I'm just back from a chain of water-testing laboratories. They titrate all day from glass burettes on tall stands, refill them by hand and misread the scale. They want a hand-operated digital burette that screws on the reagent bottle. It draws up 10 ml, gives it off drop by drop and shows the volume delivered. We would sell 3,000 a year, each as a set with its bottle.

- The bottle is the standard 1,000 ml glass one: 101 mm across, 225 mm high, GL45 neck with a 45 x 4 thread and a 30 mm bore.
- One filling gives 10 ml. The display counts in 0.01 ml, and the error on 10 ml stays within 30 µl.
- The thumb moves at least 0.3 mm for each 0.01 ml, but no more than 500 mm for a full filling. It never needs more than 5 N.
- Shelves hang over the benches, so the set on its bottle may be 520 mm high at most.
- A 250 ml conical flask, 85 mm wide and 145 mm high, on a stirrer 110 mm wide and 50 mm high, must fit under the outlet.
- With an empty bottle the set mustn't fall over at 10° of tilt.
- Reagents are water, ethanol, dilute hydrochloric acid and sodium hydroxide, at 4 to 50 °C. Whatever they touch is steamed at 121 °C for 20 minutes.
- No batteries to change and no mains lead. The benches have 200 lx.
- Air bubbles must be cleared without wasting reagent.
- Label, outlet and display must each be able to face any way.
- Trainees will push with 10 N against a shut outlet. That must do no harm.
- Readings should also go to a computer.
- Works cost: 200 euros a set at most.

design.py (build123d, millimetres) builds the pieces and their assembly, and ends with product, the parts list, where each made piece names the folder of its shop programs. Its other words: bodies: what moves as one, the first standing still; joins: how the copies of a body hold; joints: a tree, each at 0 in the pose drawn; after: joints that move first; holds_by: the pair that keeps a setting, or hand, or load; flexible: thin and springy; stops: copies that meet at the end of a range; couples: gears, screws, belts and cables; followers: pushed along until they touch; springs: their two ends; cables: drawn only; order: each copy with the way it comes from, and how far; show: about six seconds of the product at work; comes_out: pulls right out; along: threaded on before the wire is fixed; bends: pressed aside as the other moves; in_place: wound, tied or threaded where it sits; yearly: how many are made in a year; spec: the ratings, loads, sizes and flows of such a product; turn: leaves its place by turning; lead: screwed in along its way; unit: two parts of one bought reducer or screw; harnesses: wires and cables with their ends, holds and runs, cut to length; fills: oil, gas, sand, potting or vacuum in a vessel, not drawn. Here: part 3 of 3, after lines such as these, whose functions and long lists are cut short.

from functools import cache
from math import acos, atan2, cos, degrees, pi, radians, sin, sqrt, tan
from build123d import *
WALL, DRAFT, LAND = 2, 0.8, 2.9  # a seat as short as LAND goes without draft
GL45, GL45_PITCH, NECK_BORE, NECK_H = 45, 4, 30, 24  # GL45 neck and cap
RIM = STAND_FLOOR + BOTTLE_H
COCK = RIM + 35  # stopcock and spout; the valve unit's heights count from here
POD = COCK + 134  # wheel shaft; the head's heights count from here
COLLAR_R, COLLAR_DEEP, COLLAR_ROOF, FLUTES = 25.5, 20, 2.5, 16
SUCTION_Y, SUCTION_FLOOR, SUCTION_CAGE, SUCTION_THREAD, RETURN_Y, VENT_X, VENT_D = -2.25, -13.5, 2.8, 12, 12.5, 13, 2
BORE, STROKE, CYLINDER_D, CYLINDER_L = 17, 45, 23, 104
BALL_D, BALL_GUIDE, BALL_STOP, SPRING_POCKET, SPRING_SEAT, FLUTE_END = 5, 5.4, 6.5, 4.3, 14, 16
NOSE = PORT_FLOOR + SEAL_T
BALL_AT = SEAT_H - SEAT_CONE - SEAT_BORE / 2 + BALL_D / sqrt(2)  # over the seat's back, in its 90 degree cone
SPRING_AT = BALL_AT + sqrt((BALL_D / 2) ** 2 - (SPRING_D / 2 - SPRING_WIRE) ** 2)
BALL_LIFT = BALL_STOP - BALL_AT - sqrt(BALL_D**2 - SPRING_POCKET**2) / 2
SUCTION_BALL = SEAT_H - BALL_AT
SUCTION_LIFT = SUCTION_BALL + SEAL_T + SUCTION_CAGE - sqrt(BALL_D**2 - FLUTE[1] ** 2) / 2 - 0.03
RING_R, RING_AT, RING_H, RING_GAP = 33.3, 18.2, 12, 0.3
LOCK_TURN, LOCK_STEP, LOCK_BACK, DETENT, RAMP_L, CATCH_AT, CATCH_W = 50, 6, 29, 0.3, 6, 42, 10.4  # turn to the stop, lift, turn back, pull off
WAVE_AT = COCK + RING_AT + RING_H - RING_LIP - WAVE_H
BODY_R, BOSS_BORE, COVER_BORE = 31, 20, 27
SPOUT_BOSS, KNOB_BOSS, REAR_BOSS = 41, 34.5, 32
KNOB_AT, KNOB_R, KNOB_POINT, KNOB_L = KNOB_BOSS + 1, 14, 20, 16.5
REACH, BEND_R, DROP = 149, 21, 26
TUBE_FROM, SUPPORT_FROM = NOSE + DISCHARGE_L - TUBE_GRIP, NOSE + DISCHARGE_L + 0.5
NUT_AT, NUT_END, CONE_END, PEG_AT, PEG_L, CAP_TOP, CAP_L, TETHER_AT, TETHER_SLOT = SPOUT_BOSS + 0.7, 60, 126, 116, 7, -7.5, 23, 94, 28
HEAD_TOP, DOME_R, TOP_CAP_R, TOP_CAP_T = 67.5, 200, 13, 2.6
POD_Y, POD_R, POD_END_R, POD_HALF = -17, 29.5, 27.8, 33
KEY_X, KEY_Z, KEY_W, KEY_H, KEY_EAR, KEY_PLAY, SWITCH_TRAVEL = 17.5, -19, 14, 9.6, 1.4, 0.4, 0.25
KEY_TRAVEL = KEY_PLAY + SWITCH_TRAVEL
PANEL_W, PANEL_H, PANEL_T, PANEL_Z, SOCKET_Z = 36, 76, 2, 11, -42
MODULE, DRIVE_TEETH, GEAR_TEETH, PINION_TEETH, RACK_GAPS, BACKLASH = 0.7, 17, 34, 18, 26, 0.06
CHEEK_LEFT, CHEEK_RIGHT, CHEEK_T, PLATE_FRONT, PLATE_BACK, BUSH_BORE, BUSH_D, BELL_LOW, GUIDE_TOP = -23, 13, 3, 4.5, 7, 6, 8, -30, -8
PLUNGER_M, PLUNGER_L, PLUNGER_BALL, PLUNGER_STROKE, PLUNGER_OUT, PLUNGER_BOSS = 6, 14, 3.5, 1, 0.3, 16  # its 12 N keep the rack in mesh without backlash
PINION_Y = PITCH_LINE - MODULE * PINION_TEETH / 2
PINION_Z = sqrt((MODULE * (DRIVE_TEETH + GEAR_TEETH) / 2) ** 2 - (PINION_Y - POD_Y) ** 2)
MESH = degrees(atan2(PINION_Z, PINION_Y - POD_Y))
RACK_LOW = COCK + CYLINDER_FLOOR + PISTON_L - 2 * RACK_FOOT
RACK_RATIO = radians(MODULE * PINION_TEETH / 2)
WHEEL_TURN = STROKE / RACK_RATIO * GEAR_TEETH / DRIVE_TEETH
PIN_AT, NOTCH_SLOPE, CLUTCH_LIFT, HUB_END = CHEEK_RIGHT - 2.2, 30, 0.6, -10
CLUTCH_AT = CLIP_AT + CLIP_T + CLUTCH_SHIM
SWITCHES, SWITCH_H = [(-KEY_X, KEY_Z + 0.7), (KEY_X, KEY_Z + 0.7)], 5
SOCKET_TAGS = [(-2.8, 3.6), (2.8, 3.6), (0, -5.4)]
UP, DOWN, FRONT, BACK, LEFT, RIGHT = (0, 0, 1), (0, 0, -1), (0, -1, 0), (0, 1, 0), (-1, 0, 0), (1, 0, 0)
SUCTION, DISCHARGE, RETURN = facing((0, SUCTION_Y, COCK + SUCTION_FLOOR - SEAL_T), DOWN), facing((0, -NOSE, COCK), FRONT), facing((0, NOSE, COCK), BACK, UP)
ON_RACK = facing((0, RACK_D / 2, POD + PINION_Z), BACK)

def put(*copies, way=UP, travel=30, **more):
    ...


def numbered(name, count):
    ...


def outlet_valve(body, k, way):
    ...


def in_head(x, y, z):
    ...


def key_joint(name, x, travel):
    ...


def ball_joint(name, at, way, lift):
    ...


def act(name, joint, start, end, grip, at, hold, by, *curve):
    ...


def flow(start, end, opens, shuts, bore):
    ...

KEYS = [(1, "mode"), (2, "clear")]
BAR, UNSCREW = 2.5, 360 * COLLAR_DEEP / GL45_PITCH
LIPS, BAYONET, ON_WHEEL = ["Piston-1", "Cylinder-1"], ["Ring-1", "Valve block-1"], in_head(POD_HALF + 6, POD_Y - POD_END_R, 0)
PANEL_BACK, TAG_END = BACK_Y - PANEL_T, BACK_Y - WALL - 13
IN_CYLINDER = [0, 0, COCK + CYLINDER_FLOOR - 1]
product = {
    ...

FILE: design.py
    "joints": [
        {"name": "collar", "type": "screw", "on": "bottle", "moves": "collar", "at": [0, 0, RIM], "axis": UP, "pitch": GL45_PITCH, "range": [0, UNSCREW], "comes_out": True},
        {"name": "swivel", "type": "hinge", "on": "collar", "moves": "unit", "at": [0, 0, RIM], "axis": UP, "holds_by": ["Collar-1", "Valve block-1"]},
        # the O-ring under the nut presses the washer on the block and draws the taper in
        {"name": "stopcock", "type": "hinge", "on": "unit", "moves": "stopcock", "at": [0, 0, COCK], "axis": LEFT, "range": [0, 180], "holds_by": ["Cock washer-1", "Valve block-1"]},
        ball_joint("suction ball", SUCTION * Pos(0, 0, SUCTION_BALL), UP, SUCTION_LIFT),
        ball_joint("discharge ball", DISCHARGE * Pos(0, 0, BALL_AT), FRONT, BALL_LIFT),
        ball_joint("return ball", RETURN * Pos(0, 0, BALL_AT), BACK, BALL_LIFT),
        {"name": "tip cap", "type": "slide", "on": "unit", "moves": "tip cap", "at": [0, -PEG_AT, COCK + CAP_TOP], "axis": DOWN, "range": [0, PEG_L + 1], "comes_out": True, "holds_by": ["Tip cap-1", "Spout support-1"]},
        {"name": "lock", "type": "turn-slide", "on": "unit", "moves": "ring", "at": [0, 0, WAVE_AT], "axis": DOWN, "range": {"turn": [0, LOCK_TURN], "slide": [0, DETENT]}, "holds_by": BAYONET},
        {"name": "head", "type": "hinge", "on": "unit", "moves": "head", "at": [0, 0, WAVE_AT], "axis": UP, "holds_by": ["Front shell-1", "Valve block-1"]},
        {"name": "wheels", "type": "hinge", "on": "head", "moves": "wheels", "at": in_head(0, POD_Y, 0), "axis": LEFT, "range": [0, WHEEL_TURN]},
        {"name": "clutch", "type": "slide", "on": "wheels", "moves": "drive gear", "at": in_head(0, POD_Y, 0), "axis": LEFT, "range": [0, CLUTCH_LIFT], "holds_by": ["Drive gear-1", "Cross pin-1"]},
        {"name": "pinion", "type": "hinge", "on": "head", "moves": "pinion", "at": in_head(0, PINION_Y, PINION_Z), "axis": RIGHT},
        {"name": "piston", "type": "slide", "on": "head", "moves": "piston", "at": [0, 0, RACK_LOW], "axis": UP, "range": [0, STROKE], "holds_by": LIPS},
        {"name": "plunger", "type": "slide", "on": "head", "moves": "plunger", "at": list(ON_RACK.position), "axis": BACK, "range": [PLUNGER_OUT - PLUNGER_STROKE, PLUNGER_OUT]},
        *[key_joint(f"{name} {kind}", SWITCHES[k - 1][0], travel) for k, name in KEYS for kind, travel in (("key", KEY_TRAVEL), ("switch", SWITCH_TRAVEL))],
    ],
    "stops": [
        {"joint": "collar", "at": 0, "between": ["Collar-1", "Bottle-1"]},
        {"joint": "clutch", "at": 0, "between": ["Drive gear-1", "Cross pin-1"]},
        {"joint": "piston", "at": 0, "between": ["Piston-1", "Valve block-1"]},
        {"joint": "piston", "at": STROKE, "between": ["Rack-1", "Top cap-1"]},
        *[{"joint": "stopcock", "at": at, "between": ["Knob-1", "Shroud-1"]} for at in (0, 180)],
        *[{"joint": "lock.turn", "at": at, "between": BAYONET} for at in (0, LOCK_TURN)],
    ],
    "couples": [
        {"follows": "pinion", "drive": "wheels", "ratio": DRIVE_TEETH / GEAR_TEETH, "between": ["Compound gear-1", "Drive gear-1"]},
        {"follows": "piston", "drive": "pinion", "ratio": RACK_RATIO, "between": ["Rack-1", "Compound gear-1"]},
    ],
    "bends": [["Wave washer-1", "Ring-1"]],
    "followers": [{"joint": "lock.slide", "between": BAYONET, "toward": -1}, {"joint": "plunger", "between": ["Plunger ball-1", "Rack-1"], "toward": -1},
                  *[{"joint": f"{name} switch", "between": [f"Switch button-{k}", f"Key-{k}"], "toward": -1} for k, name in KEYS]],
    "springs": [*[{"copy": f"Valve spring-{k + 1}", "from": [name, [0, s * (NOSE + SPRING_AT), COCK]], "to": ["unit", [0, s * (NOSE + SPRING_SEAT), COCK]]}
                  for k, (name, s) in enumerate((("discharge ball", -1), ("return ball", 1)))],
                {"copy": "Clutch spring-1", "from": ["wheels", in_head(CLUTCH_AT, POD_Y, 0)], "to": ["drive gear", in_head(HUB_END, POD_Y, 0)]}],
    # the cap's tether, a cord whose spare length lies in the support
    "cables": [{"d": 1.2, "finish": "white plastic", "through": [["tip cap", [0, 8 - PEG_AT, COCK + CAP_TOP - 1.2], [0, 1, -0.3]], ["unit", [0, 10 - TETHER_AT, COCK - 5.6], [0, 1, 0.4]],
                                                                 ["unit", [0, -SUPPORT_FROM - 1, COCK - 4], [0, 1, 0]]]}],
    "harnesses": [{
        "name": "Back", "after": "@readout",
        "ends": {"board": {"board": "Board-1", "ref": "J1"},
                 "panel": {"on": "Solar panel-1", "by": "solder", "at": in_head(0, PANEL_BACK, PANEL_Z), "out": FRONT, "pins": {"plus": in_head(3, PANEL_BACK, PANEL_Z), "minus": in_head(-3, PANEL_BACK, PANEL_Z)}},
                 "socket": {"on": "Data socket-1", "by": "solder", "at": in_head(0, TAG_END, SOCKET_Z), "out": UP,
                            "pins": {pin: in_head(-x, TAG_END, SOCKET_Z + z) for pin, (x, z) in zip(("tip", "ring", "sleeve"), SOCKET_TAGS)}}},
        "holds": {"plate": {"by": "tape", "on": "Gear carrier-1", "at": in_head(12, PLATE_BACK + 1.2, 5), "along": LEFT},
                  "back": {"by": "tape", "on": "Rear shell-1", "at": in_head(0, PANEL_BACK - WALL - 1.2, -12), "along": UP}},
        "runs": [["board", 36, "plate", 70, "back"], ["back", 42, "panel"], ["back", 65, in_head(-14, 26, -24), "socket"]],
        "wires": [["SOLAR", "board.1", "panel.plus", "AWG28 red", 0.05], ["GND", "board.2", "panel.minus", "AWG28 black", 0.05], ["GND", "board.3", "socket.sleeve", "AWG28 blue", 0.01],
                  ["TXD", "board.4", "socket.tip", "AWG28 white", 0.01], ["RXD", "board.5", "socket.ring", "AWG28 yellow", 0.01]]}],
    "spec": {
        "mates": [["Collar-1", "GL45 cap"], ["Bottle-1", "GL45 neck"]],
        "wetted": ["Bottle-1", "Suction tube-1", "Union nut-1", "Suction valve-1", "Discharge valve-1", "Return valve-1", "Return tube-1", "Valve block-1", "Plug-1", "Cylinder-1", "Piston-1", "Spout tube-1",
                   "Spout tip-1", "Valve O-ring-1", "Cylinder O-ring-1", *numbered("Valve seat", 3), *numbered("Valve ball", 3), *numbered("Sealing ring", 3), *numbered("Valve spring", 2)],
        "meets": ["water", "ethanol", "hydrochloric acid", "sodium hydroxide", "autoclave"], "range_c": [4, 50], "bar": BAR, "volts": 5, "size": [None, None, POD + HEAD_TOP],  # only the wetted pieces are steamed
        "loads": [{"in": "Cylinder-1", "bar": BAR}, {"joint": "wheels", "newton_metres": 0.3}],  # twice what the clutch passes
        "work": [{"drive": "wheels", "by": "finger", "out": "piston", "travel": STROKE, "newtons": 20}],
        "flows": [flow([0, SUCTION_Y, 30], IN_CYLINDER, {"suction ball": SUCTION_LIFT}, {"suction ball": 0}, 1),
                  flow(IN_CYLINDER, [0, -REACH, COCK - DROP - 5], {"discharge ball": BALL_LIFT}, {"discharge ball": 0}, 1),
                  flow(IN_CYLINDER, [0, RETURN_Y, RIM - 30], {"stopcock": 180, "return ball": BALL_LIFT}, {"stopcock": 0, "return ball": BALL_LIFT}, 1)],
        "acts": [
            act("screw cap", "collar", UNSCREW, 0, "Collar-1", [COLLAR_R, 0, RIM - 10], "Bottle-1", [["Collar-1", "Bottle-1"]], [UNSCREW, 30], [20, 60], [0, 1200]),
            act("swivel to the label", "swivel", 0, 90, "Shroud-1", [0, -BODY_R, COCK - 20], "Bottle-1", [["Collar-1", "Valve block-1"]], [0, 0], [2, 450], [5, 380], [90, 380]),
            act("pull the tip cap off its peg", "tip cap", 0, PEG_L + 1, "Tip cap-1", [0, -PEG_AT, COCK + CAP_TOP - 9], "Spout support-1", [["Tip cap-1", "Spout support-1"]], [0, 0], [0.3, 4], [PEG_L, 0.5], [PEG_L + 1, 0]),
            act("turn the stopcock", "stopcock", 0, 180, "Knob-1", [KNOB_BOSS + 9, 0, COCK + KNOB_R], "Shroud-1", [["Cock washer-1", "Valve block-1"], ["Plug-1", "Valve block-1"], "Cock O-ring-1"], [0, 0], [2, 380], [6, 320], [180, 320]),
            act("fill", "wheels", 0, WHEEL_TURN, "Handwheel-2", ON_WHEEL, "Bottle-1", [LIPS, "suction"], [0, 0], [4, 75], [10, 60], [WHEEL_TURN, 60]),
            act("key press", "clear key", 0, KEY_TRAVEL, "Key-2", in_head(KEY_X, POD_Y - 23.1, KEY_Z), "Rear shell-1", ["the bought switch's dome"], [0, 0], [KEY_PLAY, 0], [KEY_PLAY + 0.15, 3.2], [KEY_PLAY + 0.2, 1.8], [KEY_TRAVEL, 4]),
            act("titrate", "wheels", WHEEL_TURN, 0, "Handwheel-2", ON_WHEEL, "Bottle-1", [LIPS, "back pressure"], [WHEEL_TURN, 0], [WHEEL_TURN - 4, 85], [WHEEL_TURN - 10, 70], [0, 70]),
            act("turn the head", "head", 0, 90, "Front shell-1", in_head(0, -BODY_R, 45), "Shroud-1", [LIPS, ["Wave washer-1", "Head shim-1"], ["Front shell-1", "Valve block-1"]], [0, 0], [2, 33], [5, 28], [90, 28]),
            act("unlock the ring", "lock.turn", 0, LOCK_TURN, "Ring-1", [RING_R, 0, COCK + RING_AT + RING_H / 2], "Shroud-1", [BAYONET, LIPS, "Wave washer-1"],
                [0, 0], [1, 1700], [3, 1100], [21, 1100], [23, 350], [28, 130], [LOCK_TURN, 130])]},
    "fills": [{"in": "Bottle-1", "of": "water", "litres": 0.8}],
    "order": [
        {"group": "suction", "steps": [put("Suction valve-1"), put("Valve seat-1"), put("Valve ball-1")]},
        {"group": "discharge", "steps": outlet_valve("Discharge valve-1", 2, BACK)},
        {"group": "return", "steps": [*outlet_valve("Return valve-1", 3, FRONT), put("Valve O-ring-1", way=FRONT)]},
        {"group": "spout", "steps": [put("Spout support-1"), put("Spout nut-1", way=BACK), {"put": ["Spout tube-1"], "in_place": "threaded"}, put("Spout tip-1", way=DOWN), put("Tip cap-1", way=DOWN)]},
        {"group": "cock", "steps": [put("Plug-1"), put("Knob-1", way=RIGHT), put("Knob pin-1")]},
        {"group": "pinion", "steps": [put("Compound gear-1"), put("Encoder disc-1", way=LEFT)]},
        {"group": "piston", "steps": [put("Piston core-1"), put("Piston O-ring-1", way=DOWN), put("Piston-1", way=DOWN)]},
        {"group": "works", "steps": [
            put("Gear carrier-1"), put("Bush-1", path=[[5, 0, 0], [0, -20, 0]]), put("Bush-2", path=[[-5, 0, 0], [0, -20, 0]]), put("Rack-1", way=DOWN, travel=70), put("@piston", way=RIGHT),
            put("@pinion", way=FRONT, travel=40), put("Axle-1", way=RIGHT, travel=45), put("Drive gear-1", way=(0, -cos(radians(MESH / 2)), -sin(radians(MESH / 2)))),
            put("Clutch spring-1", way=FRONT), put("Clutch shim-1", way=FRONT), put("Wheel shaft-1", way=RIGHT, travel=100), put("Cross pin-1", way=FRONT), put("Clip-1", way=FRONT),
            put("Plunger body-1", "Plunger ball-1", way=BACK)]},
        {"group": "readout", "steps": [put("Board-1"), put(*numbered("Switch body", 2), *numbered("Switch button", 2), way=FRONT), put("LCD-1", way=FRONT)]},
        {"group": "back", "steps": [put("Rear shell-1"), put("Solar panel-1", way=BACK), put("Data socket-1", way=FRONT, travel=60), put("Socket nut-1", way=BACK)]},
        {"group": "head", "steps": [
            put("Front shell-1"), put("Display pane-1", way=BACK, travel=50), put(*numbered("Key", 2), way=BACK, travel=50), put("@readout", way=BACK, travel=50), put(*numbered("Board screw", 2), way=BACK, travel=50),
            put("@works", way=BACK, travel=40), put(*numbered("Carrier screw", 4), way=BACK, travel=40), put("Top cap-1", way=BACK), put("@back", way=BACK, travel=45),
            put(*numbered("Shell screw", 4), way=BACK, travel=60), put("Window-1", way=FRONT), put("Handwheel-1", way=LEFT), put("Handwheel-2", way=RIGHT),
            *[put(copy, way=DOWN) for copy in ("Ring-1", "Wave washer-1", "Head shim-1", "Circlip-1")]]},
        {"group": "barrel", "steps": [put("Cylinder-1"), put("Cylinder O-ring-1", way=DOWN)]},
        {"group": "burette", "steps": [
            put("Valve block-1"), put("@barrel"), put("Guard sleeve-1", travel=100), put("Shroud-1", way=DOWN, travel=65), put("Collar-1", way=DOWN),
            put("@cock", way=RIGHT, travel=65), put("Cock washer-1", way=LEFT), put("Cock O-ring-1", way=LEFT), put("Cock nut-1", way=LEFT), put("Cock cover-1", way=LEFT),
            put("Sealing ring-1", way=DOWN, travel=50), put("@suction", way=DOWN, travel=50), put("Sealing ring-2", way=FRONT, travel=40), put("@discharge", way=FRONT, travel=40),
            put("Sealing ring-3", way=BACK), put("@return", way=BACK), put("Suction tube-1", way=DOWN), put("Union nut-1", way=DOWN, travel=220), put("Return tube-1", way=DOWN, travel=40),
            put("@spout", way=FRONT),
            {"put": ["@head"], "turn": {"at": [0, 0, 0], "axis": DOWN, "angle": LOCK_TURN}, "path": [[0, 0, LOCK_STEP], [0, 0, 104]], "lead": LOCK_STEP * 360 / LOCK_BACK, "at": [0, 0, 0]}]},
        put("Stand-1"), put("Bottle-1", travel=45), put("@burette", travel=220),
    ],
    "show": [{"move": {"wheels": WHEEL_TURN, "suction ball": SUCTION_LIFT}, "seconds": 1.8}, {"move": {"suction ball": 0, "stopcock": 180}, "seconds": 0.7},
             {"move": {"wheels": 0.8 * WHEEL_TURN, "return ball": 1}, "seconds": 0.6}, {"move": {"return ball": 0, "stopcock": 0}, "seconds": 0.7},
             {"move": {"clear key": KEY_TRAVEL}, "seconds": 0.2}, {"move": {"clear key": 0}, "seconds": 0.2},
             {"move": {"wheels": 0, "discharge ball": 1}, "seconds": 2}, {"move": {"discharge ball": 0}, "seconds": 0.2}],
}
